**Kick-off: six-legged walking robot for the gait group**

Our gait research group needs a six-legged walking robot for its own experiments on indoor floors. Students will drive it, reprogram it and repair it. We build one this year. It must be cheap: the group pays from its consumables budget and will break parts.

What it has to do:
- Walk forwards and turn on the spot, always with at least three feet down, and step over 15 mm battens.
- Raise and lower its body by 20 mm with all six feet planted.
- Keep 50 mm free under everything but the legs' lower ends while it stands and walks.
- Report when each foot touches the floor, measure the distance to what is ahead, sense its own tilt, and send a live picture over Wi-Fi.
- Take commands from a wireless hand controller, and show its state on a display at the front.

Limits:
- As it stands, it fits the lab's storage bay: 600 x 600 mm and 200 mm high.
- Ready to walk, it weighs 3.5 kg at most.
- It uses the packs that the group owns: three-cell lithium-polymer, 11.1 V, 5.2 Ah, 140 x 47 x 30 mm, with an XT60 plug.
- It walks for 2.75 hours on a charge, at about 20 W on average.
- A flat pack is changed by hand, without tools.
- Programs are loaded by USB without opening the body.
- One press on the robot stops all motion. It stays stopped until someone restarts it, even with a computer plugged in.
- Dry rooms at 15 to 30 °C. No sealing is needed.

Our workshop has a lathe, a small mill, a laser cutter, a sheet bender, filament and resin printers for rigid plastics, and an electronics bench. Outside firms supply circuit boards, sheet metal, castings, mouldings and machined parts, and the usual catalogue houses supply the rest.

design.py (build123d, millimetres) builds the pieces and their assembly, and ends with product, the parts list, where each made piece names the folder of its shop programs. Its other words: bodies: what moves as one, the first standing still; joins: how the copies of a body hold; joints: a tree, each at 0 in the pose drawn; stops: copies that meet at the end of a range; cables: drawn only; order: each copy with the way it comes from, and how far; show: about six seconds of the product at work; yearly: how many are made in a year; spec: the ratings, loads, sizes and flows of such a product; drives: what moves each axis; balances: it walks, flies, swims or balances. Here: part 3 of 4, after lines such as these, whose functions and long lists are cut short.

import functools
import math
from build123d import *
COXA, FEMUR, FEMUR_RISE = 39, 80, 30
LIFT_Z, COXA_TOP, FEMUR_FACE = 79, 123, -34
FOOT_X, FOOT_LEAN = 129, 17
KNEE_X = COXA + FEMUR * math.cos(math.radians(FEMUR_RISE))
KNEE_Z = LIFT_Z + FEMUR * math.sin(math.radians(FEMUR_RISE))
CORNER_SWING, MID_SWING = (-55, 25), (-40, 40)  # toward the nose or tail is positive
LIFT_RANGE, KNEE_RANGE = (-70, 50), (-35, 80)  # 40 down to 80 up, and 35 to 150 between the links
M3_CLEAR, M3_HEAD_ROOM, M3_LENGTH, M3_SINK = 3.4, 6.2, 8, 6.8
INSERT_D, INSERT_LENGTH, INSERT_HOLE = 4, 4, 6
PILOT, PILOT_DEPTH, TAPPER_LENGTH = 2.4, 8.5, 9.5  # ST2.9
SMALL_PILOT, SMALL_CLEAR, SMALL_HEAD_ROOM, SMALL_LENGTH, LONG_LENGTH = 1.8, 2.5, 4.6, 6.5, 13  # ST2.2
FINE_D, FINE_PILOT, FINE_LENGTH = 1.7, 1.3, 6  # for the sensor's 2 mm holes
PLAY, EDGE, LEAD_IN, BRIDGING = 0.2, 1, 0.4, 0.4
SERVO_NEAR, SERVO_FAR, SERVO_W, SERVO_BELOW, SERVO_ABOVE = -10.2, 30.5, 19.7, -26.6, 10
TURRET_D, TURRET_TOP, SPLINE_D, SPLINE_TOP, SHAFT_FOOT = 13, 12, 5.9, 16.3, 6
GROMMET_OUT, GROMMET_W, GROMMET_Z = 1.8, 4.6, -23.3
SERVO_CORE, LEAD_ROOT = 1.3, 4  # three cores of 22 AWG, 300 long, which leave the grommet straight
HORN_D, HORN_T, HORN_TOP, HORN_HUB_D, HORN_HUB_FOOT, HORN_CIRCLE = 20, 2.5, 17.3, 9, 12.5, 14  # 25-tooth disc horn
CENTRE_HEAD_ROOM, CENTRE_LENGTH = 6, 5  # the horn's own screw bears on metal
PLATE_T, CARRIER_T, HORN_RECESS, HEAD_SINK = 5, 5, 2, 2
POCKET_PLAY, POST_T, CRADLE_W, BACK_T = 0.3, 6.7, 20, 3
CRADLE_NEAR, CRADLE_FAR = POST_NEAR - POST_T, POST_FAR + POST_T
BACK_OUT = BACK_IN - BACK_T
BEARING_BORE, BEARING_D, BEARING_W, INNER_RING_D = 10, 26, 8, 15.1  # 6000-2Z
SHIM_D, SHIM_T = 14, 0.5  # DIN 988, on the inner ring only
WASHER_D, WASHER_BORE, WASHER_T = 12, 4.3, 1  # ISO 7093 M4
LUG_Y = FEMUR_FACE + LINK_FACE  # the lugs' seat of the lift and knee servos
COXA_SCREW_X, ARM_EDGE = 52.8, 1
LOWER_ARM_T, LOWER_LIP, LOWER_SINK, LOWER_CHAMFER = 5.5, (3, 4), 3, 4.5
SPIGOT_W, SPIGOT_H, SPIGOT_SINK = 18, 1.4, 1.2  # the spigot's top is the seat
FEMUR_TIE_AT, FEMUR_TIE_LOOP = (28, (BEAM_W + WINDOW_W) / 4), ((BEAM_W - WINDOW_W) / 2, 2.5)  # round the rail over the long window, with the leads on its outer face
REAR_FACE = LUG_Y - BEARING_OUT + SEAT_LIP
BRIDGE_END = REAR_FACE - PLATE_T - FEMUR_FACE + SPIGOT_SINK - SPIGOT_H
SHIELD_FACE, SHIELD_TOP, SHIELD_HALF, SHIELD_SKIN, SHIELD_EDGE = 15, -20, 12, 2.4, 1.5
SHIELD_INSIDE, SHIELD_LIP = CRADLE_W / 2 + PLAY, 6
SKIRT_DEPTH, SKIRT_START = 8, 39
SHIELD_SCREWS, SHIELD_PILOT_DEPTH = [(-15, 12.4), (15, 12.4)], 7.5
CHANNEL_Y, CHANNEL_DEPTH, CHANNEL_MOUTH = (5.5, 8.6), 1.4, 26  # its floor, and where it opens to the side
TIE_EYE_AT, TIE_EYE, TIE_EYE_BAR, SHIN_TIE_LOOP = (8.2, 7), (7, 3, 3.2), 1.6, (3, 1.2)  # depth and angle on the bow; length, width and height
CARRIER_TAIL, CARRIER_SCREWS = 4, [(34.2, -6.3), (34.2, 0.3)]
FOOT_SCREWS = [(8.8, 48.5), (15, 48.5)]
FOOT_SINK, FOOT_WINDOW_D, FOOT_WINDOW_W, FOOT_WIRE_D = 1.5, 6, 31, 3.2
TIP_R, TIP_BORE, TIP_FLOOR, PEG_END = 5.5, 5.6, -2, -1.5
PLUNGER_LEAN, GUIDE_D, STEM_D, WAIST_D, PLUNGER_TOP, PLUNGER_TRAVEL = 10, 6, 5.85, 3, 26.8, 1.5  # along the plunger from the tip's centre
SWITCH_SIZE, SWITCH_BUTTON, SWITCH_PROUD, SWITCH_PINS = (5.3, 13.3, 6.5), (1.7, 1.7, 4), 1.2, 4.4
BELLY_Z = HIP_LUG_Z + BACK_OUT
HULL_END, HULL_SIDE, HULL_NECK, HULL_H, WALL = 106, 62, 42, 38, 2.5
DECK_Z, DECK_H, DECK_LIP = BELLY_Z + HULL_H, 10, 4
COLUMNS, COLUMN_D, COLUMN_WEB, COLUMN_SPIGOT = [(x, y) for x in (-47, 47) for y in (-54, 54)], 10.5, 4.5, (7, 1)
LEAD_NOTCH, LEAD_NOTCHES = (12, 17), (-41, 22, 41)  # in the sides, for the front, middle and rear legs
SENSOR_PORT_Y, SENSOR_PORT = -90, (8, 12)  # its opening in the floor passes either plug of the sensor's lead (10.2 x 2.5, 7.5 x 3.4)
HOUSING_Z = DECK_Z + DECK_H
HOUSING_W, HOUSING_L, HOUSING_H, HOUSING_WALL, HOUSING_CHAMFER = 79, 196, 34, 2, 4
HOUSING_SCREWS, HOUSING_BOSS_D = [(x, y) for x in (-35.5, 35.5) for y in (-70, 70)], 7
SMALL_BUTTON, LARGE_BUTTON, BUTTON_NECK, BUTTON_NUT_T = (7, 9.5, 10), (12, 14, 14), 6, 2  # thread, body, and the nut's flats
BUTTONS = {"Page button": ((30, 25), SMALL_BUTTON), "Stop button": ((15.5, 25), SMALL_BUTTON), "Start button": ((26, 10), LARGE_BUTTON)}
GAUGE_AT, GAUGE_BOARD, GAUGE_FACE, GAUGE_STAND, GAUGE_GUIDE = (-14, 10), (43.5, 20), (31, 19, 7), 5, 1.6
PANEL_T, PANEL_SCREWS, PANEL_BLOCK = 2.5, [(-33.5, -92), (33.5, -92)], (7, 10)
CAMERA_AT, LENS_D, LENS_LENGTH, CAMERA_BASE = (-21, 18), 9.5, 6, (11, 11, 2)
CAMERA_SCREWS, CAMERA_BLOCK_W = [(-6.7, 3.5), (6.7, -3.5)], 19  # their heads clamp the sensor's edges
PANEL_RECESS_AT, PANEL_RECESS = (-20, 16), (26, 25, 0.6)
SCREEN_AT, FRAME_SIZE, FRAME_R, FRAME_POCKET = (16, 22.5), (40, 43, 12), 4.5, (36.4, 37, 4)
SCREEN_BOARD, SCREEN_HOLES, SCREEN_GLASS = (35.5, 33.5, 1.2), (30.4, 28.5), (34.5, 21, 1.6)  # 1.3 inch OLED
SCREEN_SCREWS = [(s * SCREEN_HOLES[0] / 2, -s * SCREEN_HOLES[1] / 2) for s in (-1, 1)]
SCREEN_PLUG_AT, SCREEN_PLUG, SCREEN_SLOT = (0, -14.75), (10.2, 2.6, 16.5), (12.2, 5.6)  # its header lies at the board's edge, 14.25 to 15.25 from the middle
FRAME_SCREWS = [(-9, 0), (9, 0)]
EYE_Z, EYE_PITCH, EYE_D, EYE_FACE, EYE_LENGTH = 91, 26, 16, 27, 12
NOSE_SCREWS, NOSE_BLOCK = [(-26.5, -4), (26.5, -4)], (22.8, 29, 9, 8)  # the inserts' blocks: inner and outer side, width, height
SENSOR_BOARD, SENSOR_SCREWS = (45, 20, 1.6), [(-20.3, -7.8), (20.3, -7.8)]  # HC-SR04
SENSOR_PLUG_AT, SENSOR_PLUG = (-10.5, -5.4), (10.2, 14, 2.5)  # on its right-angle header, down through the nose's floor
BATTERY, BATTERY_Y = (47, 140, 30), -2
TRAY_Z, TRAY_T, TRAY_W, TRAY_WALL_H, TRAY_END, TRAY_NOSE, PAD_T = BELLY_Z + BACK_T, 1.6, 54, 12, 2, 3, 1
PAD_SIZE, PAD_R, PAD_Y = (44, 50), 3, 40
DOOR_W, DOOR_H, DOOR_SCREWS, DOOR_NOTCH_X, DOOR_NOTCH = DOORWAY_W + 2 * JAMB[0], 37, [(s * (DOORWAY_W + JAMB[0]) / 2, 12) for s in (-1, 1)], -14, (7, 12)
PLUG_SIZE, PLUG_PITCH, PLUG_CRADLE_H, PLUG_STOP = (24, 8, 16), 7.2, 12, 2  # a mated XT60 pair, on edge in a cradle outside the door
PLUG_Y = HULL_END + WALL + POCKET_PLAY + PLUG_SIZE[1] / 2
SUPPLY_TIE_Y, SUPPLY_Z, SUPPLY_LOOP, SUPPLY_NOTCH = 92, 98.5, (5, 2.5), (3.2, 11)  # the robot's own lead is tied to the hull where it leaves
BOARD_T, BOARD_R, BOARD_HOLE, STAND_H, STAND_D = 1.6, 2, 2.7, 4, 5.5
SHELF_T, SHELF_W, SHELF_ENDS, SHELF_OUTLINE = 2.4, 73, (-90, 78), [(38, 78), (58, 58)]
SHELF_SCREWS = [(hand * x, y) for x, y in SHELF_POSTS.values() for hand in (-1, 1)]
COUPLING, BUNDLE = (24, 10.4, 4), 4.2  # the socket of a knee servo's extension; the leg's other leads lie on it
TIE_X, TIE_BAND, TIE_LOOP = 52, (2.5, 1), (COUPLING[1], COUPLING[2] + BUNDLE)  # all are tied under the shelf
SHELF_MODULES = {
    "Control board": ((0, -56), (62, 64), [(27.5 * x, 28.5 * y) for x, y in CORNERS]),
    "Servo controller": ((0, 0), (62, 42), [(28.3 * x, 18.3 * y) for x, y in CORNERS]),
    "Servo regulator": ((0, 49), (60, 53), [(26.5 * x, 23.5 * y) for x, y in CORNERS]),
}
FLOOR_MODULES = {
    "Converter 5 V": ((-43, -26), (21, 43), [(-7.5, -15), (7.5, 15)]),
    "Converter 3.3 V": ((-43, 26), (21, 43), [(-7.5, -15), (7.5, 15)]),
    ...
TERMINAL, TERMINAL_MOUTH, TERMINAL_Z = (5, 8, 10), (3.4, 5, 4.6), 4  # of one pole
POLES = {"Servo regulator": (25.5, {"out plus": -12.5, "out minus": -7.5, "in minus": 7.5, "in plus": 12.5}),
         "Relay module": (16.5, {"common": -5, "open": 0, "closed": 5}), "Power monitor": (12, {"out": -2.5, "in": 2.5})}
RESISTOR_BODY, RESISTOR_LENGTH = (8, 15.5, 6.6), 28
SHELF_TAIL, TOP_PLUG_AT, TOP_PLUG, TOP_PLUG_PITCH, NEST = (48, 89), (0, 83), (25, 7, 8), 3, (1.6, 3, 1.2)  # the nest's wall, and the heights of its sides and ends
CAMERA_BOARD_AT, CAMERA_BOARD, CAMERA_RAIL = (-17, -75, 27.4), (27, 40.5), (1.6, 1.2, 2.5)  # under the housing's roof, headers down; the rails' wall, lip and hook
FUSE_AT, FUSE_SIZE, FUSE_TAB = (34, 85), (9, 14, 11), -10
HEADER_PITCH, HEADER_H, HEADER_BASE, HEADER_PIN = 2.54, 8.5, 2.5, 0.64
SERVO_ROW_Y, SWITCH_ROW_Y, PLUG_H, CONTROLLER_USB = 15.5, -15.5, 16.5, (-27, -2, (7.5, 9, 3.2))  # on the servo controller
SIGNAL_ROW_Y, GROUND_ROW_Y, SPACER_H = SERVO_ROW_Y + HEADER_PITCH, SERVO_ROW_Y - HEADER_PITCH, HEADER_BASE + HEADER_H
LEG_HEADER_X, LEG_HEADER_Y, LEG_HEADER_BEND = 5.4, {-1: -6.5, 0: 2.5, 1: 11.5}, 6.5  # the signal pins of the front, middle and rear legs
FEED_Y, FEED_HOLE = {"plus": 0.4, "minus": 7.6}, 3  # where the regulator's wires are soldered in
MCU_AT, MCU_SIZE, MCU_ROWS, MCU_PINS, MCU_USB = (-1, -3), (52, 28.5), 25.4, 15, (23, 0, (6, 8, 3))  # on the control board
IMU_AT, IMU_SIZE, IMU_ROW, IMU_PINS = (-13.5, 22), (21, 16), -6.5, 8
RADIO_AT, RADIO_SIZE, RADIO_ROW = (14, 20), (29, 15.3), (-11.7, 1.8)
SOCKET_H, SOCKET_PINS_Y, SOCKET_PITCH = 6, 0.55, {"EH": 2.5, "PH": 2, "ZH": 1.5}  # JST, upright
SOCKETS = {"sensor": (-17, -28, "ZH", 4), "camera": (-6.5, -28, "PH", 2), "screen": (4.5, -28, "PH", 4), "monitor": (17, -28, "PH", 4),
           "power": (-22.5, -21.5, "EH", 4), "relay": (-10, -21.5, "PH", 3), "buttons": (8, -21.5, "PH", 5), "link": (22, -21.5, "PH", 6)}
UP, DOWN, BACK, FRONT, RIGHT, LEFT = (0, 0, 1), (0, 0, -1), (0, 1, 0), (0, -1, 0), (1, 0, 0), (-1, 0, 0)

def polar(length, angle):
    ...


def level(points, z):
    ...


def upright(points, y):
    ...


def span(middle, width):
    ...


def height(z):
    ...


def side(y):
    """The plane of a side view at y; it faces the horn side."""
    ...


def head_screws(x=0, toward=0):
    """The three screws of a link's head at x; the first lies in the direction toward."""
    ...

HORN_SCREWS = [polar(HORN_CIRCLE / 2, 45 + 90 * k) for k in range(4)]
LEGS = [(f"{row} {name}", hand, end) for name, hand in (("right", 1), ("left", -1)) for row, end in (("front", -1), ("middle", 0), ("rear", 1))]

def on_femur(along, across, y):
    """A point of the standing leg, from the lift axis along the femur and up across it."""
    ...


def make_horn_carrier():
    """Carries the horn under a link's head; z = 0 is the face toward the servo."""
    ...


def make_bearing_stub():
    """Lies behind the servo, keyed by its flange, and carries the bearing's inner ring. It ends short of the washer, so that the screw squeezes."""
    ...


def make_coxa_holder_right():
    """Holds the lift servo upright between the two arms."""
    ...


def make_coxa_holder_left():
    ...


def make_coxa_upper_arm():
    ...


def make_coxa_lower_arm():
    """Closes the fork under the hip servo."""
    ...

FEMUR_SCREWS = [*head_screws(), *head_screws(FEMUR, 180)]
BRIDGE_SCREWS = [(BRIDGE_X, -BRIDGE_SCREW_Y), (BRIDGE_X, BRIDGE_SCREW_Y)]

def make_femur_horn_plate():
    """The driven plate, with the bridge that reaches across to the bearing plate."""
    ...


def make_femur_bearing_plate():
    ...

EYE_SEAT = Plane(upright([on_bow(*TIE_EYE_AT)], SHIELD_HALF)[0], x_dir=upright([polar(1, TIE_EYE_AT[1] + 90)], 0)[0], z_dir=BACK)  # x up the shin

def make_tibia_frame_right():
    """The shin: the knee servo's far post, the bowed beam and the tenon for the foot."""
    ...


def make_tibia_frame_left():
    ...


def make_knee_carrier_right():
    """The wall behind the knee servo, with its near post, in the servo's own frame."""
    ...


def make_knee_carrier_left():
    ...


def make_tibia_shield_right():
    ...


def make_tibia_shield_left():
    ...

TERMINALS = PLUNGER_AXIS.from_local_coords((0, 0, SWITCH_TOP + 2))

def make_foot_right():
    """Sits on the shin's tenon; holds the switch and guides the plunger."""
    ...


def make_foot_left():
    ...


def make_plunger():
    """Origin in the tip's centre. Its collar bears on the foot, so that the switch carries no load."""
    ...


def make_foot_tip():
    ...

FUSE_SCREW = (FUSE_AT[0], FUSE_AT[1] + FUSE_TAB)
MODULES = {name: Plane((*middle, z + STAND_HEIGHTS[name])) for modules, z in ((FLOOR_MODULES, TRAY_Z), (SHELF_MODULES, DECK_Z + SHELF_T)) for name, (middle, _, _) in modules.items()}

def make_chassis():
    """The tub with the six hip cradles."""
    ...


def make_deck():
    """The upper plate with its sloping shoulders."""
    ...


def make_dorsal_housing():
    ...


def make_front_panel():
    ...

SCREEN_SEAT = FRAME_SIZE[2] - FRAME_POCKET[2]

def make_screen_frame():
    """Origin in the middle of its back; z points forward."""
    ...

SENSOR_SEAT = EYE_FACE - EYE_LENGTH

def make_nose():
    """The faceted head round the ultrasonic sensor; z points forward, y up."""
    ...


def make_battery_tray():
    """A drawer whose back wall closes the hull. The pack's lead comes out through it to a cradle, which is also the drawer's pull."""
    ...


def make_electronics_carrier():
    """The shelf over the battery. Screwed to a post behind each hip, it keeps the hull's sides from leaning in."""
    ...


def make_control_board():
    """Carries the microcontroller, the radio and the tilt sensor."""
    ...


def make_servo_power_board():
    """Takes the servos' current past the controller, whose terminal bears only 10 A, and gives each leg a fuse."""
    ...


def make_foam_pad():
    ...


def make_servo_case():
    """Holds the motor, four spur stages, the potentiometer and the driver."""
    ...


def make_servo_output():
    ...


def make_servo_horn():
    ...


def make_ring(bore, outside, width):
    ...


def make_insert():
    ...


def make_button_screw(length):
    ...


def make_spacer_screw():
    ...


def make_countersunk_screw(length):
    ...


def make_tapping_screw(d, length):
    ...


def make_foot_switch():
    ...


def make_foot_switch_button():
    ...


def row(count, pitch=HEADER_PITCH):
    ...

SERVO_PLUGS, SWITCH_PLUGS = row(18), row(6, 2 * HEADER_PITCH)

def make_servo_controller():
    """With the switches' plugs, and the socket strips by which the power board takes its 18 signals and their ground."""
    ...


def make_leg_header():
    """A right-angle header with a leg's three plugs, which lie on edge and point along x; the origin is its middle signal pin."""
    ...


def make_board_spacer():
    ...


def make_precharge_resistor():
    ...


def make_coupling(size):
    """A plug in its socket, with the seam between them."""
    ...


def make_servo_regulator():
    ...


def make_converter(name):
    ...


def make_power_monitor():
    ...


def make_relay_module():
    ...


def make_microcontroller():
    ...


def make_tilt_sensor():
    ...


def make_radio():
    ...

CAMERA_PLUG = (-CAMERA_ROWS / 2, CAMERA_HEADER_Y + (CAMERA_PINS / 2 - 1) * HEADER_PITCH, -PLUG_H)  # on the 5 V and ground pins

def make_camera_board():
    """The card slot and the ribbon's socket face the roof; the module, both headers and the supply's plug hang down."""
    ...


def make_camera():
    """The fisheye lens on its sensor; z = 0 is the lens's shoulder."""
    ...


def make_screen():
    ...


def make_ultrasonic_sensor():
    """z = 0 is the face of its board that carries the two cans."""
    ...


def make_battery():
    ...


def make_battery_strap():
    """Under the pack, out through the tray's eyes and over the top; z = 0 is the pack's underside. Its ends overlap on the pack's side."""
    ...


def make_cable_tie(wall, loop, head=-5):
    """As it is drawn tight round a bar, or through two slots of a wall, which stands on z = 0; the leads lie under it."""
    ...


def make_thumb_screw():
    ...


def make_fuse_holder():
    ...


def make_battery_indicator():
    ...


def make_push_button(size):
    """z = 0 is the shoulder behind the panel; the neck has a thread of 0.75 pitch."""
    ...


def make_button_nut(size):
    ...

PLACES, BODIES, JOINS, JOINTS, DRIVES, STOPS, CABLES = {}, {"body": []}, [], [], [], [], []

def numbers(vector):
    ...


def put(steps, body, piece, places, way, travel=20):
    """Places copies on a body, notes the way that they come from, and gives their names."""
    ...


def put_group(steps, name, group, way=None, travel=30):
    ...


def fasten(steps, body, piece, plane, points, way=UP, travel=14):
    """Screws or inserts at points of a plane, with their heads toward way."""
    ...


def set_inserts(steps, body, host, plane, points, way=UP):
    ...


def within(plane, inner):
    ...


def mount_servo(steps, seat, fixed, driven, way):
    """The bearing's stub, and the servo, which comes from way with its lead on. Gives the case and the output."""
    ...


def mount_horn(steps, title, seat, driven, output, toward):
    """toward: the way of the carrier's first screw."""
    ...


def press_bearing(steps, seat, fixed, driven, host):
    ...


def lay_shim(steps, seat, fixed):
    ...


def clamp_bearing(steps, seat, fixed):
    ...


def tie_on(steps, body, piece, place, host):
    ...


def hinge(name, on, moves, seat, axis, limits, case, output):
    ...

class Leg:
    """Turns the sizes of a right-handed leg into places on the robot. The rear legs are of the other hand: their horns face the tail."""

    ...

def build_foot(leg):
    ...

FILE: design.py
def build_tibia(leg):
    steps, seat, origin = [], leg.knee, leg.plane(Plane.XY, (KNEE_X, 0, KNEE_Z))
    frame, = put(steps, leg.tibia, f"Tibia frame {leg.side}", [origin], None)
    put(steps, leg.tibia, f"Knee carrier {leg.side}", [seat], -seat.x_dir, 15)
    fasten(steps, leg.tibia, "Tapping screw", seat, leg.own(CARRIER_SCREWS, BACK_OUT), DOWN)
    case, output = mount_servo(steps, seat, leg.tibia, leg.femur, -leg.hand * seat.y_dir)
    put(steps, leg.tibia, f"Tibia shield {leg.side}", [origin], seat.z_dir, 40)
    fasten(steps, leg.tibia, "Shield screw", seat, leg.own(SHIELD_SCREWS, BACK_OUT), DOWN, 16)
    put_group(steps, f"{leg.title} foot", build_foot(leg), Vector(DOWN), 25)
    fasten(steps, leg.tibia, "Long screw", leg.frame, [(FOOT_X + x, leg.hand * (FOOT_SINK - SHIELD_HALF), z) for x, z in FOOT_SCREWS], (0, -leg.hand, 0), 16)
    eye = leg.plane(EYE_SEAT.offset(TIE_EYE[2]), (KNEE_X, 0, KNEE_Z))
    tie_on(steps, leg.tibia, "Shin tie", Plane(eye.origin, x_dir=leg.hand * eye.x_dir, z_dir=-eye.z_dir), frame)
    mount_horn(steps, f"{leg.title} knee", seat, leg.femur, output, -leg.way(*side(0).from_local_coords(polar(1, FEMUR_RISE))))
    hinge(f"{leg.title} knee", leg.femur, leg.tibia, seat, leg.hand * seat.z_dir, KNEE_RANGE, case, output)
    return steps


def build_coxa(leg):
    steps, origin = [], leg.frame.offset(LIFT_Z)
    holder, = put(steps, leg.coxa, f"Coxa holder {leg.side}", [origin], None)
    set_inserts(steps, leg.coxa, holder, origin, [(COXA_SCREW_X, 0, CRADLE_FAR)])
    set_inserts(steps, leg.coxa, holder, origin, [(COXA_SCREW_X, 0, CRADLE_NEAR), (COXA, 0, CRADLE_NEAR)], DOWN)
    case, output = mount_servo(steps, leg.lift, leg.coxa, leg.femur, leg.hand * leg.lift.y_dir)
    put(steps, leg.coxa, "Coxa upper arm", [origin], Vector(UP), 8)
    fasten(steps, leg.coxa, "Link screw", origin, [(COXA_SCREW_X, 0, CRADLE_FAR + HEAD_SINK)])
    mount_horn(steps, f"{leg.title} lift", leg.lift, leg.femur, output, leg.way(*side(0).from_local_coords(polar(1, FEMUR_RISE))))
    hinge(f"{leg.title} lift", leg.coxa, leg.femur, leg.lift, leg.hand * leg.lift.z_dir, LIFT_RANGE, case, output)
    return steps


def build_leg(leg):
    steps, group, along = [], [], leg.way(*side(0).from_local_coords(polar(1, FEMUR_RISE)))
    front = Plane(leg.point(COXA, FEMUR_FACE, LIFT_Z), x_dir=along, z_dir=leg.way(*BACK))
    rear = Plane(leg.point(COXA, REAR_FACE, LIFT_Z), x_dir=along, z_dir=leg.way(*FRONT))
    plate, = put(steps, leg.femur, "Femur horn plate", [front], None)
    set_inserts(steps, leg.femur, plate, front, level(BRIDGE_SCREWS, BRIDGE_END + SPIGOT_H))
    for name, build, screws in ((leg.coxa, build_coxa, FEMUR_SCREWS[:3]), (leg.tibia, build_tibia, FEMUR_SCREWS[3:])):
        put_group(steps, name, build(leg), front.z_dir, 70)
        fasten(steps, leg.femur, "Link screw", front, level(screws, HEAD_SINK), DOWN)
    plate, = put(group, leg.femur, "Femur bearing plate", [rear], None)
    for seat, fixed in ((leg.lift, leg.coxa), (leg.knee, leg.tibia)):
        lay_shim(steps, seat, fixed)
        press_bearing(group, seat, fixed, leg.femur, plate)
    put_group(steps, f"{leg.title} bearing plate", group, front.z_dir, 12)
    fasten(steps, leg.femur, "Link screw", rear, level(BRIDGE_SCREWS, 0), DOWN)
    for seat, fixed in ((leg.lift, leg.coxa), (leg.knee, leg.tibia)):
        clamp_bearing(steps, seat, fixed)
    tie_on(steps, leg.femur, "Femur tie", Plane(leg.point(*on_femur(*FEMUR_TIE_AT, REAR_FACE)), x_dir=leg.hand * along, z_dir=rear.z_dir), plate)
    return steps


def mount_hip(steps, leg):
    case, output = mount_servo(steps, leg.hip, "body", leg.coxa, leg.hip.z_dir)
    mount_horn(steps, f"{leg.title} hip", leg.hip, leg.coxa, output, leg.frame.x_dir)
    hinge(f"{leg.title} swing", "body", leg.coxa, leg.hip, (0, 0, leg.flank * (leg.end or -1)), CORNER_SWING if leg.end else MID_SWING, case, output)


def mount_leg(steps, leg):
    group, origin = [], leg.frame.offset(LIFT_Z)
    put_group(steps, f"{leg.title} leg", build_leg(leg), Vector(UP), 60)
    fasten(steps, leg.coxa, "Link screw", leg.frame, level(head_screws(), COXA_TOP - HEAD_SINK))
    arm, = put(group, leg.coxa, "Coxa lower arm", [origin], None)
    lay_shim(steps, leg.hip, "body")
    press_bearing(group, leg.hip, "body", leg.coxa, arm)
    put_group(steps, f"{leg.title} lower arm", group, Vector(DOWN), 15)
    fasten(steps, leg.coxa, "Link screw", origin, level([(COXA, 0), (COXA_SCREW_X, 0)], CRADLE_NEAR - LOWER_ARM_T + LOWER_SINK), DOWN)
    clamp_bearing(steps, leg.hip, "body")


NOSE = Plane((0, -HULL_END, EYE_Z), x_dir=(1, 0, 0), z_dir=FRONT)
PANEL = Plane((0, -HOUSING_L / 2, HOUSING_Z), x_dir=(1, 0, 0), z_dir=FRONT)
SCREEN = within(PANEL, Location(SCREEN_AT))
TRAY = Plane((0, BATTERY_Y, TRAY_Z))
POWER_SEAT = MODULES["Servo controller"].offset(BOARD_T + SPACER_H)


def mount_modules(steps, modules):
    for name, (_, _, holes) in modules.items():
        put(steps, "body", name, [MODULES[name]], Vector(UP), 45)
        fasten(steps, "body", "Board spacer" if name == "Servo controller" else "Board screw", MODULES[name], level(holes, BOARD_T))


def mount_power_board(steps):
    group = []
    board, = put(group, "body", "Servo power board", [POWER_SEAT], None)
    headers = [within(POWER_SEAT, Location((flank * LEG_HEADER_X, LEG_HEADER_Y[end], BOARD_T), 90 - 90 * flank)) for _, flank, end in LEGS]
    JOINS.extend([header, board, "solder"] for header in put(group, "body", "Leg header", headers, Vector(UP), 10))
    put_group(steps, "power board", group, Vector(UP), 25)
    fasten(steps, "body", "Spacer screw", POWER_SEAT, level(SHELF_MODULES["Servo controller"][2], BOARD_T))


def tie_leads(steps, shelf, chassis):
    couplings = []
    for _, flank, end in LEGS:
        couplings += put(steps, "body", "Knee extension", [Plane((flank * TIE_X, LEAD_NOTCHES[end + 1], DECK_Z - TIE_LOOP[1]))], Vector(flank, 0, 0), 30)
    ties = put(steps, "body", "Cable tie", [Plane((flank * TIE_X, LEAD_NOTCHES[end + 1], DECK_Z)) for _, flank, end in LEGS], None)
    JOINS.extend([tie, held, "tie"] for tie, coupling in zip(ties, couplings) for held in (shelf, coupling))
    tie, = put(steps, "body", "Supply tie", [Plane((HULL_NECK - WALL, SUPPLY_TIE_Y, SUPPLY_Z), x_dir=BACK, z_dir=RIGHT)], "too")
    JOINS.append([tie, chassis, "tie"])
    steps[-1]["in_place"] = "tied"


def build_nose():
    steps = []
    nose, = put(steps, "body", "Nose", [NOSE], None)
    set_inserts(steps, "body", nose, NOSE, NOSE_SCREWS, DOWN)
    put(steps, "body", "Ultrasonic sensor", [NOSE.offset(SENSOR_SEAT)], Vector(BACK), 35)
    fasten(steps, "body", "Sensor screw", NOSE, level(SENSOR_SCREWS, SENSOR_SEAT - SENSOR_BOARD[2]), DOWN, 25)
    return steps

def build_top():
    """The deck with the housing, the screen, the camera and the buttons."""
    steps, panel, bezel, housing, rear = [], [], [], [], HOUSING_L / 2
    put(panel, "body", "Front panel", [height(HOUSING_Z)], None)
    camera = within(PANEL, Location((*CAMERA_AT, -PANEL_RECESS[2] - LENS_LENGTH)))
    put(panel, "body", "Camera", [camera], Vector(BACK), 10)
    fasten(panel, "body", "Board screw", camera, level(CAMERA_SCREWS, -CAMERA_BASE[2]), DOWN)
    frame, = put(bezel, "body", "Screen frame", [SCREEN], None)
    set_inserts(bezel, "body", frame, SCREEN, FRAME_SCREWS, DOWN)
    put_group(panel, "screen frame", bezel, Vector(FRONT), 10)
    fasten(panel, "body", "Link screw", SCREEN, level(FRAME_SCREWS, -PANEL_T), DOWN)
    put(panel, "body", "Screen", [SCREEN.offset(SCREEN_SEAT)], Vector(FRONT), 25)
    fasten(panel, "body", "Board screw", SCREEN, level(SCREEN_SCREWS, SCREEN_SEAT + SCREEN_BOARD[2]))
    put(housing, "body", "Dorsal housing", [height(HOUSING_Z)], None)
    put(housing, "body", "Camera board", [within(height(HOUSING_Z), Location(CAMERA_BOARD_AT))], Vector(FRONT), 50)
    back = Plane((0, rear, HOUSING_Z), x_dir=(-1, 0, 0), z_dir=BACK)
    for name, ((x, z), size) in BUTTONS.items():
        put(housing, "body", name, [within(back, Location((-x, z, -HOUSING_WALL)))], Vector(FRONT), 14)
        fasten(housing, "body", "Button nut" if size == SMALL_BUTTON else "Start button nut", back, [(-x, z, 0)])
    gauge = within(back, Location((-GAUGE_AT[0], GAUGE_AT[1], -HOUSING_WALL - GAUGE_STAND)))
    put(housing, "body", "Battery indicator", [gauge], Vector(DOWN), 25)
    deck, = put(steps, "body", "Deck", [height(DECK_Z)], None)
    set_inserts(steps, "body", deck, height(DECK_Z), level(COLUMNS, -COLUMN_SPIGOT[1]), DOWN)
    put_group(steps, "housing", housing, Vector(UP), 10)
    put_group(steps, "front panel", panel, Vector(FRONT), 25)
    fasten(steps, "body", "Tapping screw", height(HOUSING_Z), level([*HOUSING_SCREWS, *PANEL_SCREWS], -WALL), DOWN)
    return steps


def build_battery():
    steps = []
    tray, = put(steps, "body", "Battery tray", [TRAY], None)
    JOINS.extend([pad, tray, "glue"] for pad in put(steps, "body", "Foam pad", [within(TRAY, Location((0, y, TRAY_T))) for y in (-PAD_Y, PAD_Y)], Vector(UP)))
    battery, = put(steps, "body", "Battery", [TRAY.offset(TRAY_T + PAD_T)], Vector(UP))
    strap, = put(steps, "body", "Battery strap", [TRAY.offset(TRAY_T + PAD_T)], None)
    steps[-1]["in_place"] = "threaded"
    JOINS.extend([strap, held, "tie"] for held in (battery, tray))  # closed by hook and loop
    return steps


def build_robot(legs):
    steps = []
    chassis, = put(steps, "body", "Chassis", [height(BELLY_Z)], None)
    set_inserts(steps, "body", chassis, height(TRAY_Z), upright(DOOR_SCREWS, HULL_END), BACK)
    put_group(steps, "nose", build_nose(), Vector(FRONT), 10)
    fasten(steps, "body", "Link screw", NOSE, level(NOSE_SCREWS, -WALL), DOWN)
    mount_modules(steps, FLOOR_MODULES)
    put(steps, "body", "Fuse holder", [Plane((*FUSE_AT, TRAY_Z + STAND_H))], Vector(UP), 40)
    fasten(steps, "body", "Board screw", height(TRAY_Z + STAND_H), [(*FUSE_SCREW, BOARD_T)])
    for leg in legs:
        mount_hip(steps, leg)
    for leg in legs:
        mount_leg(steps, leg)
    shelf, = put(steps, "body", "Electronics carrier", [height(DECK_Z)], Vector(UP))
    fasten(steps, "body", "Tapping screw", height(DECK_Z), level(SHELF_SCREWS, SHELF_T))
    tie_leads(steps, shelf, chassis)
    mount_modules(steps, SHELF_MODULES)
    mount_power_board(steps)
    for name, middle in (("Microcontroller", MCU_AT), ("Tilt sensor", IMU_AT), ("Radio", RADIO_AT)):
        module, = put(steps, "body", name, [within(MODULES["Control board"], Location((*middle, BOARD_T)))], Vector(UP))
        JOINS.append([module, "Control board-1", "solder"])  # the socket strips are soldered and the module plugs into them
    plug, = put(steps, "body", "Top plug", [Plane((*TOP_PLUG_AT, DECK_Z + SHELF_T))], Vector(UP))
    JOINS.append([plug, shelf, "rests"])  # it is mated while the top is held over the hull; both halves as one piece
    put_group(steps, "top", build_top(), Vector(UP), 45)
    fasten(steps, "body", "Link screw", height(DECK_Z), level(COLUMNS, -COLUMN_WEB), DOWN, 45)
    put_group(steps, "battery", build_battery(), Vector(BACK), 185)
    fasten(steps, "body", "Door screw", height(TRAY_Z), upright(DOOR_SCREWS, HULL_END + WALL), BACK)
    plug, = put(steps, "body", "Battery plug", [Plane((0, PLUG_Y, TRAY_Z + TRAY_T))], Vector(UP))
    JOINS.append([plug, "Battery tray-1", "rests"])  # it is mated last, and lifts out to be parted by hand, which frees the drawer; both halves as one piece
    return steps


ALL_LEGS = [Leg(*leg) for leg in LEGS]
ORDER = build_robot(ALL_LEGS)


CORE, TAP, POWER, FEED = 1.1, 1.8, 2.4, 3  # 26 AWG for signals, 20 AWG for the taps on the battery's rail, 16 AWG for that rail, 14 AWG for the servos' rail
FEED_BEND = 10  # the radius that the 14 AWG wires turn on, over three diameters
SLEEVE, FLEX = 6, 0.3
SERVO_LEAD, SUPPLY_PAIR, SWITCH_PAIR = ("brown", "red", "orange"), ("black", "red"), ("black", "black")
RELAY_LEAD, I2C_LEAD = ("red", "black", "white"), ("black", "red", "orange", "yellow")
LINK_LEAD, SENSOR_LEAD = ("red", "black", "orange", "yellow"), ("orange", "yellow", "yellow", "black")
PLUG_TOP = MODULES["Servo controller"].origin.Z + BOARD_T + PLUG_H
RISER_X = 34.5  # where the leads come up beside the boards; they leave the ways to the USB sockets free
EH_PINS, PH_PINS, ZH_PINS = (Vector(SOCKET_PITCH[series], 0, 0) for series in ("EH", "PH", "ZH"))
GAUGE_PADS_X = -12


def named(stop):
    """A stop is a point of the body, (body, point), or (body, point, the way in which a flat lead's cores lie side by side there)."""
    return stop if isinstance(stop, tuple) and isinstance(stop[0], str) else ("body", stop)


def course(start, stops, end):
    """Body, point and direction of each stop."""
    stops = [(body, Vector(p)) for body, p, *_ in map(named, stops)]
    runs = [b - a for (_, a), (_, b) in zip(stops, stops[1:])]
    ways = [Vector(start), *[a / a.length ** 1.5 + b / b.length ** 1.5 for a, b in zip(runs, runs[1:])], Vector(end)]
    return [(body, p, w.normalized()) for (body, p), w in zip(stops, ways)]


def lay(d, finish, through):
    CABLES.append({"d": d, "finish": finish, "through": [[body, [round(v, 1) for v in p], [round(v, 2) for v in w]] for body, p, w in through]})


def wire(d, finish, start, stops, end):
    """A single core that leaves its first stop along start and meets its last along end."""
    lay(d, finish, course(start, stops, end))


def lead(colours, start, stops, end, first=PH_PINS, last=PH_PINS, d=CORE):
    """A flat lead, core by core. first and last are the steps from pin to pin at its ends; it twists evenly between them and the stops that hold it flat."""
    through, sides = course(start, stops, end), [Vector(start).cross(Vector(first)).cross(Vector(start)).normalized()]
    ways, held = [w for _, _, w in through], {k: stop[2] for k, stop in enumerate(map(named, stops)) if len(stop) > 2}
    for goal, flat in {**held, len(ways) - 1: Vector(last)}.items():
        begin = len(sides) - 1
        for a, b in zip(ways[begin:goal], ways[begin + 1:]):
            sides.append(sides[-1] - (a + b) * (b.dot(sides[-1]) / (1 + a.dot(b))))
        flat = -flat if goal in held and flat.dot(sides[-1]) < 0 else flat
        twist = math.atan2(sides[-1].cross(flat).dot(ways[goal]), sides[-1].dot(flat)) / (goal - begin)
        sides[begin:] = [(s * math.cos(k * twist) + w.cross(s) * math.sin(k * twist)).normalized() for k, (s, w) in enumerate(zip(sides[begin:], ways[begin:]))]
    for colour, k in zip(colours, row(len(colours), 1)):
        lay(d, f"{colour} plastic", [(body, p + s * k, w) for (body, p, w), s in zip(through, [Vector(first), *[s * d for s in sides[1:-1]], Vector(last)])])


def way_in(leg, k):
    """Through the notch in the hull and the tie, up through the shelf and on to the plug, for a leg's k-th lead: swing, lift, knee and foot switch."""
    y = LEAD_NOTCHES[leg.end + 1] + (-3, 0.6, 0, 3.9)[k]
    z = DECK_Z - BUNDLE - COUPLING[2] / 2 if k == 2 else DECK_Z - BUNDLE / 2
    tied = [(HULL_SIDE + 10, y, z), *[(TIE_X + x, y, z) for x in (span(0, COUPLING[0])[::-1] if k == 2 else (7, -3, -11))]]
    inward = lambda goal, share: y + (goal - y) * share
    if k < 3:
        x, plug_y, plug_z = LEG_HEADER_X + LEG_HEADER_BEND + PLUG_H, LEG_HEADER_Y[leg.end] + row(3)[k], POWER_SEAT.origin.Z + BOARD_T + 1.5 * HEADER_PITCH
        upper = [(RISER_X, inward(plug_y, 0.1), z + 7), (RISER_X, inward(plug_y, 0.4), plug_z - 12), (RISER_X, inward(plug_y, 0.8), plug_z - 2), (x, plug_y, plug_z)]
    else:
        x, top = SWITCH_PLUGS[4 + leg.end], PLUG_TOP + 7
        upper = [(RISER_X, inward(0, 0.05), z + 7), (RISER_X, inward(0, 0.25), top - 10), (RISER_X - 6, inward(SWITCH_ROW_Y, 0.5), top), (x + 5, inward(SWITCH_ROW_Y, 0.95), top - 1), (x, SWITCH_ROW_Y, PLUG_TOP)]
    return [(leg.flank * x, y, z) for x, y, z in (*tied, *upper)]


def wire_leg(leg):
    on = lambda body, *points: [(body, leg.point(*p)) for p in points]
    in_servo = lambda body, seat, *points: [(body, seat.from_local_coords((x, leg.hand * y, z))) for x, y, z in points]
    outlet, plug = (SERVO_NEAR - GROMMET_OUT - LEAD_ROOT, 0, GROMMET_Z), (0, HEADER_PITCH, 0)
    past_hip = lambda k: in_servo("body", leg.hip, (20, -16 - 2 * k, 3.3 * k - 6))
    inward, upright_pins = (-leg.flank, 0, 0), (0, 0, HEADER_PITCH)

    def servo_lead(body, seat, stops, k):
        outside, inside = [*in_servo(body, seat, outlet), *stops, *past_hip(k)], way_in(leg, k)
        if k == 2:  # the knee servo's own lead ends in the socket of its extension
            lead(SERVO_LEAD, -seat.x_dir, [*outside, *inside[:2]], inward, seat.y_dir * SERVO_CORE, plug, SERVO_CORE)
            lead(SERVO_LEAD, inward, inside[2:], inward, plug, upright_pins, SERVO_CORE)
        else:
            lead(SERVO_LEAD, -seat.x_dir, [*outside, *inside], inward, seat.y_dir * SERVO_CORE, upright_pins, SERVO_CORE)

    servo_lead("body", leg.hip, in_servo("body", leg.hip, (-23, -7, -22), (-16, -15, -19), (0, -15.5, -12)), 0)
    servo_lead(leg.coxa, leg.lift, on(leg.coxa, (31, 17, 55), (21, 21, 62), (16, 24, 78), (6, 27, 90)), 1)
    # the knee's lead and the switch's pair loop up from the tibia, share a sleeve down the femur, are tied to its bearing plate, and hang in a slack loop past the lift axis
    peak, sleeve = ((91, 24, 137), [(84, 44, 128), (76, 45, 116), (67, 38, 107)]) if leg.end < 0 else ((92, 24, 142), [(82, 42, 135), (74, 43, 121), (66, 37, 108)])
    flat = lambda stops, way: [(*stop, leg.way(*way)) for stop in stops]
    (along, across), layers = FEMUR_TIE_AT, (SERVO_CORE / 2, SERVO_CORE + CORE / 2)
    tied = lambda y: flat(on(leg.femur, *[on_femur(along + run, across, REAR_FACE + PLAY / 2 + y) for run in (2, -2)]), upright([polar(1, FEMUR_RISE + 90)], 0)[0])
    loop = lambda y: [*on(leg.femur, *[Vector(p) + Vector(0, y - SERVO_CORE, 0) for p in (peak, *sleeve)]), *tied(y), *on(leg.femur, (48, 37 + y, 88)), *on(leg.coxa, (37, 39 + y, 68), (20, 38 + y, 66), (8, 33 + y, 84))]
    servo_lead(leg.tibia, leg.knee, loop(layers[0]), 2)
    lay(SLEEVE, "black rubber", course(UP, loop(SERVO_CORE), UP)[1:4])
    # the pair leaves the foot, is tied to the shin's eye, and goes up the shield's channel and over the knee servo's near post
    x, z, knee = FOOT_X + TERMINALS.X - EDGE, TERMINALS.Z, Vector(KNEE_X, 0, KNEE_Z)
    eye = [knee + EYE_SEAT.from_local_coords((run, 0, TIE_EYE[2] + SHIN_TIE_LOOP[1] / 2)) for run in span(0, TIE_EYE[0])]
    out, depth, beside = SHIELD_INSIDE + CORE / 2, LUG_Y - sum(CHANNEL_Y) / 2, LUG_Y - SHIELD_HALF - 1.5 * CORE
    shin = [*on(leg.tibia, (x + 0.5, 2.4, z), (x, 7.5, z), (x, 12, z), (x + 3, 15.5, z + 5)), *flat(on(leg.tibia, *eye), EYE_SEAT.y_dir)]
    channel = [(SKIRT_START + 8, 8, beside), (SKIRT_START, out, beside + PLAY), *[(down, out, depth) for down in (CHANNEL_MOUTH + 1, CHANNEL_MOUTH - 3, CRADLE_NEAR + 3, CRADLE_NEAR)]]
    channel = in_servo(leg.tibia, leg.knee, *channel, (SHIELD_TOP - 1, out - 3.5, depth - 1.5), (SHIELD_TOP - 1.5, 2.5, depth - 7))
    lead(SWITCH_PAIR, leg.way(*BACK), [*shin, channel[0], *flat(channel[1:6], BACK), *channel[6:], *loop(layers[1]), *past_hip(3), *way_in(leg, 3)], DOWN, leg.way(0.5, SWITCH_PINS, 0), plug)


def wire_body():
    at = lambda name, x, y, z: MODULES[name].from_local_coords((x, y, BOARD_T + z))
    above = lambda p, h: Vector(p) + Vector(0, 0, h)
    arch = lambda a, b, *between: (UP, [a, above(a, 9), *between, b], DOWN)  # from one upright plug to another
    socket = {name: at("Control board", x, y + SOCKET_PINS_Y, 0) for name, (x, y, _, _) in SOCKETS.items()}
    over = {name: above(pins, SOCKET_H + 3) for name, pins in socket.items()}
    terminal, header, tags = Vector(TERMINAL[0], 0, 0), Vector(HEADER_PITCH, 0, 0), (4, 0, 0)
    # a pole takes one wire, or a 16 AWG wire with a tap over it in a twin ferrule
    mouth = lambda name, pole, z=0: at(name, POLES[name][1][pole], POLES[name][0], TERMINAL_Z + z)
    main, tap = -TAP / 2, POWER / 2
    # the pack's lead leaves through the door, the robot's through the hull beside it; both have slack to lift the plug out of its cradle
    half, pack_end, neck = PLUG_SIZE[0] / 2, BATTERY_Y + BATTERY[1] / 2, HULL_NECK - WALL - SUPPLY_LOOP[1] / 2 + 0.1
    fuse_in = Vector(FUSE_AT[0] + 1, FUSE_AT[1] - 4, TRAY_Z + STAND_H + FUSE_SIZE[2])
    inboard = {"red": ([(37, 84, 95), fuse_in], DOWN), "black": ([(37, 84, 103), (33, 81, 110), (25, 84, 117), (13, 83, 120), mouth("Servo regulator", "in minus", main)], FRONT)}
    for colour, s in (("red", -1), ("black", 1)):
        pole, x, z = TRAY_Z + TRAY_T + PLUG_SIZE[2] / 2 - s * PLUG_PITCH / 2, DOOR_NOTCH_X - 1.3 * s, SUPPLY_Z + 1.25 * s
        wire(POWER, f"{colour} rubber", BACK, [(-4 * s - 2, pack_end, 98), (x, 94, 100), (x, HULL_END + WALL, 100), (x - 4, 120, 99), (-25, 122, 88 - 3 * s), (-half - 9, PLUG_Y + 2, pole + 1), (-half, PLUG_Y, pole)], RIGHT)
        stops, end = inboard[colour]
        wire(POWER, f"{colour} rubber", RIGHT, [(half, PLUG_Y, pole), (half + 8, PLUG_Y + 3, pole + 5), (26 - s, 121, z - 3), (35, 118, z), (neck, 108, z), (neck, SUPPLY_TIE_Y + 3, z), (neck, SUPPLY_TIE_Y - 2, z), *stops], end)
    wire(POWER, "red rubber", FRONT, [(FUSE_AT[0] + 1, FUSE_AT[1] - FUSE_SIZE[1] / 2, 83), (35, 66, 83), (38, 50, 80), mouth("Relay module", "common", main)], FRONT)
    wire(POWER, "red rubber", BACK, [mouth("Relay module", "open", main), (44, 47, 85), (42, 46, 93), (37, 23, 94), (39, 7, 93), (42, -6, 89), mouth("Power monitor", "in")], FRONT)
    wire(POWER, "red rubber", BACK, [mouth("Power monitor", "out"), (41, -13, 85), (35, -3, 87), (30, 14, 93), (31, 61, 91), (32, 77, 97), (29, 83, 107), (22, 82, 117), (16, 78, 120), mouth("Servo regulator", "in plus", main)], FRONT)
    # the servos' rail turns up and over behind the regulator's terminals, and runs forward between its heat sinks
    for colour, pole, crown in (("red", "plus", [(-13, 62, 137), (-4, 16, 143), (-2, 5, 140)]), ("black", "minus", [(-7, 62, 137), (0, 14, 140), (0, 10, 135)])):
        start = mouth("Servo regulator", f"out {pole}")
        turn = [start + Vector(0, FEED_BEND * math.sin(a), FEED_BEND * (1 - math.cos(a))) for a in map(math.radians, range(0, 181, 45))]
        wire(FEED, f"{colour} rubber", BACK, [*turn, *crown, POWER_SEAT.from_local_coords((0, FEED_Y[pole], BOARD_T))], DOWN)
    # one tap leaves the regulator's input for the 5 V converter, and goes on from pad to pad to the 3.3 V converter and the indicator
    inlet = lambda name, y=0: at(name, 7, 19 + y, 0)
    lead(SUPPLY_PAIR, BACK, [mouth("Servo regulator", "in minus", tap) + terminal / 2, (10, 82, 130), (9, 73, 140), (4, 50, 137), (-5, 33, 135), (-19, 28, 136), (-30, 24, 123), (-34, 26, 117), (-35, 30, 104), (-33, 14, 93), (-33, -4, 89), inlet("Converter 5 V", -1)], DOWN, terminal, header, TAP)
    lead(SUPPLY_PAIR, UP, [inlet("Converter 5 V", 1), (-35, -1, 84), (-32, 12, 87), (-32, 30, 89), (-35, 41, 86), inlet("Converter 3.3 V", -1)], DOWN, header, header, TAP)
    for name, down, shift in (("Converter 5 V", -42, -1), ("Converter 3.3 V", -38, 1)):
        pins = socket["power"] + EH_PINS * shift
        lead(SUPPLY_PAIR, UP, [at(name, 7, -19, 0), at(name, 7, -19, 14), (-RISER_X, down + 1, 104), (-RISER_X, down, 125), (-24 + shift, -48, 132.5), (-22 + shift, -69, 132.5), above(pins, SOCKET_H + 5), pins], DOWN, header, -EH_PINS)
    # the start button's way round the relay's contacts, and the indicator's tap, pass under the regulator to the top plug
    pole = lambda end, y, z: Vector(TOP_PLUG_AT[0] + end * TOP_PLUG[0] / 2, TOP_PLUG_AT[1] + y * TOP_PLUG_PITCH / 2, DECK_Z + SHELF_T + TOP_PLUG[2] / 2 + z * TOP_PLUG_PITCH / 2)
    resistor, pitch = [at("Precharge resistor", 0, y, 3) for y in span(0, RESISTOR_LENGTH - 1)], (0, TOP_PLUG_PITCH, 0)
    wire(TAP, "red plastic", BACK, [mouth("Relay module", "common", tap), (34, 46, 88), (31, 39, 94), (34, 24, 89), (34, 13, 88), resistor[1]], DOWN)
    wire(TAP, "red plastic", UP, [resistor[0], (37, -17, 86), (31, -1, 86), (32, 17, 90), (34, 31, 96), (34, 33, 108), (25, 38, 113), (19, 57, 110), (19, 78, 110), pole(1, -1, -1)], LEFT)
    wire(TAP, "red plastic", BACK, [mouth("Relay module", "open", tap), (42, 46, 87), (39, 45, 92), (36, 38, 98), (33, 35, 109), (28, 42, 113), (21, 62, 111), (22, 75, 112), pole(1, 1, -1)], LEFT)
    lead(SUPPLY_PAIR, UP, [inlet("Converter 3.3 V", 1), (-34, 51, 87), (-36, 46, 107), (-28, 46, 113), (-13, 53, 109), (12, 62, 112), (19, 78, 114), pole(1, 0, 1)], LEFT, header, pitch, TAP)
    back = HOUSING_L / 2 - HOUSING_WALL
    page, stop, start = (Vector(x, back - 11, HOUSING_Z + z) for (x, z), _ in BUTTONS.values())
    gauge = Vector(GAUGE_AT[0] + GAUGE_PADS_X, back - GAUGE_STAND - BOARD_T, HOUSING_Z + GAUGE_AT[1] + 7)
    lead(SUPPLY_PAIR, FRONT, [gauge, (-22, 79, 138), (-15, 64, 143), (-18, 47, 145), (-8, 41, 144), (0, 48, 145), (-13, 66, 144), (-19, 79, 136), (-21, 80, 122), pole(-1, 0, 1)], RIGHT, header, pitch, TAP)
    lead(SWITCH_PAIR, FRONT, [start, (19, 73, 135), (15, 69, 141), (15, 55, 146), (9, 50, 144), (-3, 54, 141), (-8, 76, 145), (-18, 87, 134), (-21, 84, 117), pole(-1, 0, -1)], RIGHT, tags, pitch, TAP)
    for button, x, shift in ((stop, 21, -1), (page, 26, 1)):
        pins = socket["buttons"] + PH_PINS * 1.5 * shift  # to each side of the empty middle pole
        lead(SWITCH_PAIR, FRONT, [button, (x, 72, 145.5), (x, 45, 146), (x, 12, 145.5), (x, -26, 146), (x - 22, -36, 143), (x - 4, -46, 142), (16 + shift, -66, 137), above(pins, SOCKET_H + 4), pins], DOWN, tags)
    lead(LINK_LEAD, *arch(socket["link"], at("Servo controller", 21, SWITCH_ROW_Y, PLUG_H), (24, -66, 134), (23, -30, 141), (21.5, -20, 142)), last=(CORE, 0, 0))
    lead(RELAY_LEAD, *arch(socket["relay"], at("Relay module", 0, -14.5, 9), (0, -64, 135), (26, -44, 139), (RISER_X - 0.5, -36, 128), (RISER_X, -34, 106), (37, -18, 95), (42, 4, 94)), last=header)
    lead(I2C_LEAD, *arch(socket["monitor"], at("Power monitor", 0, -10, 9), (19, -70, 136), (28, -50, 136), (RISER_X - 0.5, -41, 126), (RISER_X - 0.5, -42, 108), (36, -44, 98)), last=header)
    # screen and camera board hang in the top: their leads have loops that let it be lifted to unplug them
    screen = SCREEN.from_local_coords((*SCREEN_PLUG_AT, SCREEN_SEAT - SCREEN_PLUG[2]))
    lead(I2C_LEAD, UP, [socket["screen"], over["screen"], (4, -72, 133), (4, -48, 136), (9, -42, 142), (13, -54, 143), (14, -76, 137), screen], FRONT, last=header)
    board = above(CAMERA_BOARD_AT, HOUSING_Z)
    plug = board + Vector(CAMERA_PLUG)
    lead(SUPPLY_PAIR, UP, [socket["camera"], over["camera"], (-8, -76, 130), (-10, -58, 131), (-11, -36, 136), (-20, -29, 139), (-29, -38, 133), (-31, -48, 123), (-30.5, -56, 121.5), plug], UP, -PH_PINS, (0, HEADER_PITCH, 0))
    lens = PANEL.from_local_coords((*CAMERA_AT, -PANEL_RECESS[2] - LENS_LENGTH - CAMERA_BASE[2]))
    wire(FLEX, "orange plastic", BACK, [lens, lens + Vector(2, 10, 2), board + Vector(0, 18, -3), board + Vector(0, 24, 0.5), board + Vector(0, 19, 4), board + Vector(0, 12, 4.1), board + Vector(0, 5, 4), board + Vector(0, 0, 2.6)], FRONT)
    sensor = NOSE.from_local_coords((0, SENSOR_PLUG_AT[0] - SENSOR_PLUG[1], SENSOR_SEAT + SENSOR_PLUG_AT[1]))
    port = Vector(WALL - HULL_NECK, SENSOR_PORT_Y, BELLY_Z + BACK_T)
    lead(SENSOR_LEAD, DOWN, [sensor, (-5, -114, 59), (-17, -110, 56), (-29, -106, 56), (-41, -101, 60), (-46, -94, 66), port, (-31, -92, 80), (-24, -97, 96), (-11, -93, 108), (-7, -92, 122), (-8, -86, 131), (-14, -82, 130), over["sensor"], socket["sensor"]], DOWN, header, ZH_PINS)


for leg in ALL_LEGS:
    wire_leg(leg)
wire_body()


STRIDE, STEP_HEIGHT = 15, 20
BATTEN_HEIGHT, BATTEN_OUT = 25, 20  # over a batten the feet also swing outward: straight up, a corner knee would fold to 28 degrees, and it stops at 35
WALK_X = 86  # on three feet the lift servos carry 0.47 N m at most here; the wide stance is for six feet, where they carry 0.36


def reach(leg, out, forward, up):
    """The joint values that put a foot at out from its hip, and then move it forward and up."""
    foot = leg.frame.to_local_coords(leg.point(out, 0, TIP_R) + Vector(0, -forward, up))
    out, drop = math.hypot(foot.X, foot.Y) - COXA, foot.Z - LIFT_Z
    shin, far = math.hypot(FOOT_X - KNEE_X, KNEE_Z - TIP_R), math.hypot(out, drop)
    corner = lambda a, b, opposite: math.degrees(math.acos((a * a + b * b - opposite * opposite) / (2 * a * b)))
    return {f"{leg.title} swing": round(leg.flank * (leg.end or -1) * math.degrees(math.atan2(foot.Y, foot.X)), 1),
            f"{leg.title} lift": round(math.degrees(math.atan2(drop, out)) + corner(FEMUR, far, shin) - FEMUR_RISE, 1),
            f"{leg.title} knee": round(corner(FEMUR, shin, far) - corner(FEMUR, shin, math.hypot(FOOT_X - COXA, LIFT_Z - TIP_R)), 1),
            f"{leg.title} foot": PLUNGER_TRAVEL if up else 0}


def step_in(pair):
    """Two opposite legs lift and come down at WALK_X, while the other four carry."""
    legs = [leg for leg in ALL_LEGS if leg.flank * leg.end == pair]
    return [{"move": {joint: value for leg in legs for joint, value in reach(leg, out, 0, up).items()}, "seconds": 0.25} for out, up in (((FOOT_X + WALK_X) / 2, STEP_HEIGHT), (WALK_X, 0))]


def stance(first, second, seconds=0.35):
    """Each tripod's (forward, up): a front and a rear leg with the middle leg of the other side."""
    return {"move": {joint: value for leg in ALL_LEGS for forward, up in [first if (leg.flank > 0) == bool(leg.end) else second]
                     for joint, value in reach(leg, WALK_X + (BATTEN_OUT if up > STEP_HEIGHT else 0), forward, up).items()}, "seconds": seconds}


CYCLE = [stance((0, STEP_HEIGHT), (0, 0)), stance((STRIDE, 0), (-STRIDE, 0)), stance((0, 0), (0, STEP_HEIGHT)), stance((-STRIDE, 0), (STRIDE, 0))]
OVER = [((-STRIDE, BATTEN_HEIGHT), (STRIDE, 0)), ((0, BATTEN_HEIGHT), (0, 0)), ((STRIDE, BATTEN_HEIGHT), (-STRIDE, 0)), ((STRIDE, 0), (-STRIDE, 0))]  # up, across and down
BATTEN_CYCLE = [stance(*feet[::turn]) for turn in (1, -1) for feet in OVER]  # one tripod, then the other
SHOW = [
    *step_in(0), *step_in(1), *step_in(-1), *CYCLE, *BATTEN_CYCLE, stance((0, STEP_HEIGHT), (0, 0)), stance((0, 0), (0, 0)),
    {"move": {"front right lift": 45, "front right knee": 70, "front right swing": 12, "front right foot": PLUNGER_TRAVEL}, "seconds": 0.7},
    {"move": {"front right swing": -30}, "seconds": 0.3},
    {"move": {"front right swing": 12}, "seconds": 0.3},
    stance((0, 0), (0, 0), 0.7),
]


def copies(name, piece):
    return [place * piece for place in PLACES[name]]


if __name__ == "__main__":
    assembly = Compound(children=[
        *copies("Chassis", make_chassis()),  # Chassis
        *copies("Deck", make_deck()),  # Deck
        *copies("Dorsal housing", make_dorsal_housing()),  # Dorsal housing
        *copies("Front panel", make_front_panel()),  # Front panel
        *copies("Screen frame", make_screen_frame()),  # Screen frame
        *copies("Nose", make_nose()),  # Nose
        *copies("Battery tray", make_battery_tray()),  # Battery tray
        *copies("Foam pad", make_foam_pad()),  # Foam pad
        *copies("Electronics carrier", make_electronics_carrier()),  # Electronics carrier
        *copies("Control board", make_control_board()),  # Control board
        *copies("Servo power board", make_servo_power_board()),  # Servo power board
        *copies("Horn carrier", make_horn_carrier()),  # Horn carrier
        *copies("Bearing stub", make_bearing_stub()),  # Bearing stub
        *copies("Coxa holder right", make_coxa_holder_right()),  # Coxa holder right
        *copies("Coxa holder left", make_coxa_holder_left()),  # Coxa holder left
        *copies("Coxa upper arm", make_coxa_upper_arm()),  # Coxa upper arm
        *copies("Coxa lower arm", make_coxa_lower_arm()),  # Coxa lower arm
        *copies("Femur horn plate", make_femur_horn_plate()),  # Femur horn plate
        *copies("Femur bearing plate", make_femur_bearing_plate()),  # Femur bearing plate
        *copies("Tibia frame right", make_tibia_frame_right()),  # Tibia frame right
        *copies("Tibia frame left", make_tibia_frame_left()),  # Tibia frame left
        *copies("Knee carrier right", make_knee_carrier_right()),  # Knee carrier right
        *copies("Knee carrier left", make_knee_carrier_left()),  # Knee carrier left
        *copies("Tibia shield right", make_tibia_shield_right()),  # Tibia shield right
        *copies("Tibia shield left", make_tibia_shield_left()),  # Tibia shield left
        *copies("Foot right", make_foot_right()),  # Foot right
        *copies("Foot left", make_foot_left()),  # Foot left
        *copies("Plunger", make_plunger()),  # Plunger
        *copies("Foot tip", make_foot_tip()),  # Foot tip
        *copies("Servo case", make_servo_case()),  # Servo case
        *copies("Servo output", make_servo_output()),  # Servo output
        *copies("Servo horn", make_servo_horn()),  # Servo horn
        *copies("Bearing inner ring", make_ring(BEARING_BORE, INNER_RING_D, BEARING_W)),  # Bearing inner ring
        *copies("Bearing outer ring", make_ring(INNER_RING_D + 0.3, BEARING_D, BEARING_W)),  # Bearing outer ring
        *copies("Bearing washer", make_ring(WASHER_BORE, WASHER_D, WASHER_T)),  # Bearing washer
        *copies("Bearing shim", make_ring(BEARING_BORE, SHIM_D, SHIM_T)),  # Bearing shim
        *copies("Foot switch", make_foot_switch()),  # Foot switch
        *copies("Foot switch button", make_foot_switch_button()),  # Foot switch button
        *copies("Battery", make_battery()),  # Battery
        *copies("Battery strap", make_battery_strap()),  # Battery strap
        *copies("Battery plug", make_coupling(PLUG_SIZE)),  # Battery plug
        *copies("Top plug", make_coupling(TOP_PLUG)),  # Top plug
        *copies("Knee extension", make_coupling(COUPLING)),  # Knee extension
        *copies("Leg header", make_leg_header()),  # Leg header
        *copies("Precharge resistor", make_precharge_resistor()),  # Precharge resistor
        *copies("Fuse holder", make_fuse_holder()),  # Fuse holder
        *copies("Relay module", make_relay_module()),  # Relay module
        *copies("Power monitor", make_power_monitor()),  # Power monitor
        *copies("Servo regulator", make_servo_regulator()),  # Servo regulator
        *copies("Converter 5 V", make_converter("Converter 5 V")),  # Converter 5 V
        *copies("Converter 3.3 V", make_converter("Converter 3.3 V")),  # Converter 3.3 V
        *copies("Servo controller", make_servo_controller()),  # Servo controller
        *copies("Microcontroller", make_microcontroller()),  # Microcontroller
        *copies("Tilt sensor", make_tilt_sensor()),  # Tilt sensor
        *copies("Radio", make_radio()),  # Radio
        *copies("Camera board", make_camera_board()),  # Camera board
        *copies("Camera", make_camera()),  # Camera
        *copies("Screen", make_screen()),  # Screen
        *copies("Ultrasonic sensor", make_ultrasonic_sensor()),  # Ultrasonic sensor
        *copies("Battery indicator", make_battery_indicator()),  # Battery indicator
        *copies("Start button", make_push_button(LARGE_BUTTON)),  # Start button
        *copies("Stop button", make_push_button(SMALL_BUTTON)),  # Stop button
        *copies("Page button", make_push_button(SMALL_BUTTON)),  # Page button

        *copies("Button nut", make_button_nut(SMALL_BUTTON)),  # Button nut
        *copies("Start button nut", make_button_nut(LARGE_BUTTON)),  # Start button nut
        *copies("Insert", make_insert()),  # Insert
        *copies("Link screw", make_button_screw(M3_LENGTH)),  # Link screw
        *copies("Horn screw, thread lock", make_countersunk_screw(6)),  # Horn screw, thread lock
        *copies("Centre screw, thread lock", make_button_screw(CENTRE_LENGTH)),  # Centre screw, thread lock
        *copies("Lug screw", make_tapping_screw(2.9, TAPPER_LENGTH)),  # Lug screw
        *copies("Tapping screw", make_tapping_screw(2.9, TAPPER_LENGTH)),  # Tapping screw
        *copies("Long screw", make_tapping_screw(2.2, LONG_LENGTH)),  # Long screw
        *copies("Board screw", make_tapping_screw(2.2, SMALL_LENGTH)),  # Board screw
        *copies("Shield screw", make_tapping_screw(2.2, TAPPER_LENGTH)),  # Shield screw
        *copies("Sensor screw", make_tapping_screw(FINE_D, FINE_LENGTH)),  # Sensor screw
        *copies("Door screw", make_thumb_screw()),  # Door screw
        *copies("Board spacer", make_board_spacer()),  # Board spacer
        *copies("Spacer screw", make_spacer_screw()),  # Spacer screw
        *copies("Cable tie", make_cable_tie(SHELF_T, TIE_LOOP)),  # Cable tie
        *copies("Supply tie", make_cable_tie(WALL, SUPPLY_LOOP)),  # Supply tie
        *copies("Shin tie", make_cable_tie(TIE_EYE_BAR, SHIN_TIE_LOOP, -2)),  # Shin tie
        *copies("Femur tie", make_cable_tie(PLATE_T, FEMUR_TIE_LOOP, -3)),  # Femur tie
    ])


def made(name, material, finish="#8b8c8f plastic"):
    return {name: {"folder": name.lower().replace(" ", "_"), "material": material, "finish": finish}}


def unit(bought, finish, grams, **more):
    return {"bought": bought, "finish": finish, "grams": grams, **more}


def m3_thread(x, y, top, length):
    return {"male": False, "d": 3, "pitch": 0.5, "from": numbers((x, y, top)), "to": numbers((x, y, top - length))}


def axial_thread(male, d, pitch, start, end):
    return {"male": male, "d": d, "pitch": pitch, "from": [0, 0, start], "to": [0, 0, end]}


def button_thread(male, size):
    return axial_thread(male, size[0], 0.75, 0, BUTTON_NECK if male else BUTTON_NUT_T)


SERVO = "MG996R standard servo 5.6 V, 1.0 N m, 2.5 A at stall, metal gears 270:1, potentiometer"
TIE = "cable tie 2.5 x 100"
SWITCH = "subminiature long-stroke microswitch 13.3 x 6.5 x 5.3, 0.75 N, 30 V 0.1 A"

product = {
    "name": "Hexapod, six-legged walking robot",
    "yearly": 1,
    "pieces": {
        **made("Chassis", "PLA"), **made("Deck", "PLA"), **made("Dorsal housing", "PLA"), **made("Front panel", "PLA"),
        **made("Screen frame", "PLA"), **made("Nose", "PLA"), **made("Battery tray", "PLA"), **made("Electronics carrier", "ABS"),
        **made("Horn carrier", "PLA"), **made("Bearing stub", "ABS"), **made("Coxa upper arm", "PLA"), **made("Coxa lower arm", "PLA"),
        **made("Femur horn plate", "PLA"), **made("Femur bearing plate", "PLA"), **made("Plunger", "acetal (POM)", "black plastic"),
        **made("Coxa holder right", "ABS"), **made("Coxa holder left", "ABS"), **made("Knee carrier right", "ABS"), **made("Knee carrier left", "ABS"),
        **made("Tibia frame right", "PLA"), **made("Tibia frame left", "PLA"), **made("Tibia shield right", "PLA"), **made("Tibia shield left", "PLA"),
        **made("Foot right", "PLA"), **made("Foot left", "PLA"), **made("Foot tip", "TPU", "black rubber"),
        **made("Foam pad", "foam", "black rubber"), **made("Control board", "FR4", "green plastic"), **made("Servo power board", "FR4", "green plastic"),
        "Servo case": unit(SERVO, "#1d1c24 plastic", 53),
        "Servo output": unit(SERVO, "brass", 2, threads=[m3_thread(0, 0, SPLINE_TOP, INSERT_HOLE)]),
        "Servo horn": unit("disc horn 20 mm, 25 teeth, 4 x M3", "aluminium", 2.5, material="aluminium 6061-T6", threads=[m3_thread(p.X, p.Y, HORN_TOP, HORN_T) for p in HORN_SCREWS]),
        "Bearing inner ring": {"bought": "BEARING 6000", "grams": 6},
        "Bearing outer ring": {"bought": "BEARING 6000", "grams": 13},
        "Bearing washer": unit("ISO 7093 large washer 4.3 x 12 x 1", "zinc steel", 0.8, material="mild steel S235"),
        "Bearing shim": unit("DIN 988 shim washer 10 x 14 x 0.5", "steel", 0.3, material="spring steel"),
        "Foot switch": unit(SWITCH, "black plastic", 0.6),
        "Foot switch button": unit(SWITCH, "red plastic", 0.02),
        "Battery": unit("lithium-polymer battery 3S 11.1 V 5.2 Ah, with balance lead", "#23252b plastic", 380),
        "Battery strap": unit("hook-and-loop strap 20 mm", "black fabric", 3, material="fabric"),
        "Battery plug": unit("XT60 plug and socket 30 A", "yellow plastic", 7),
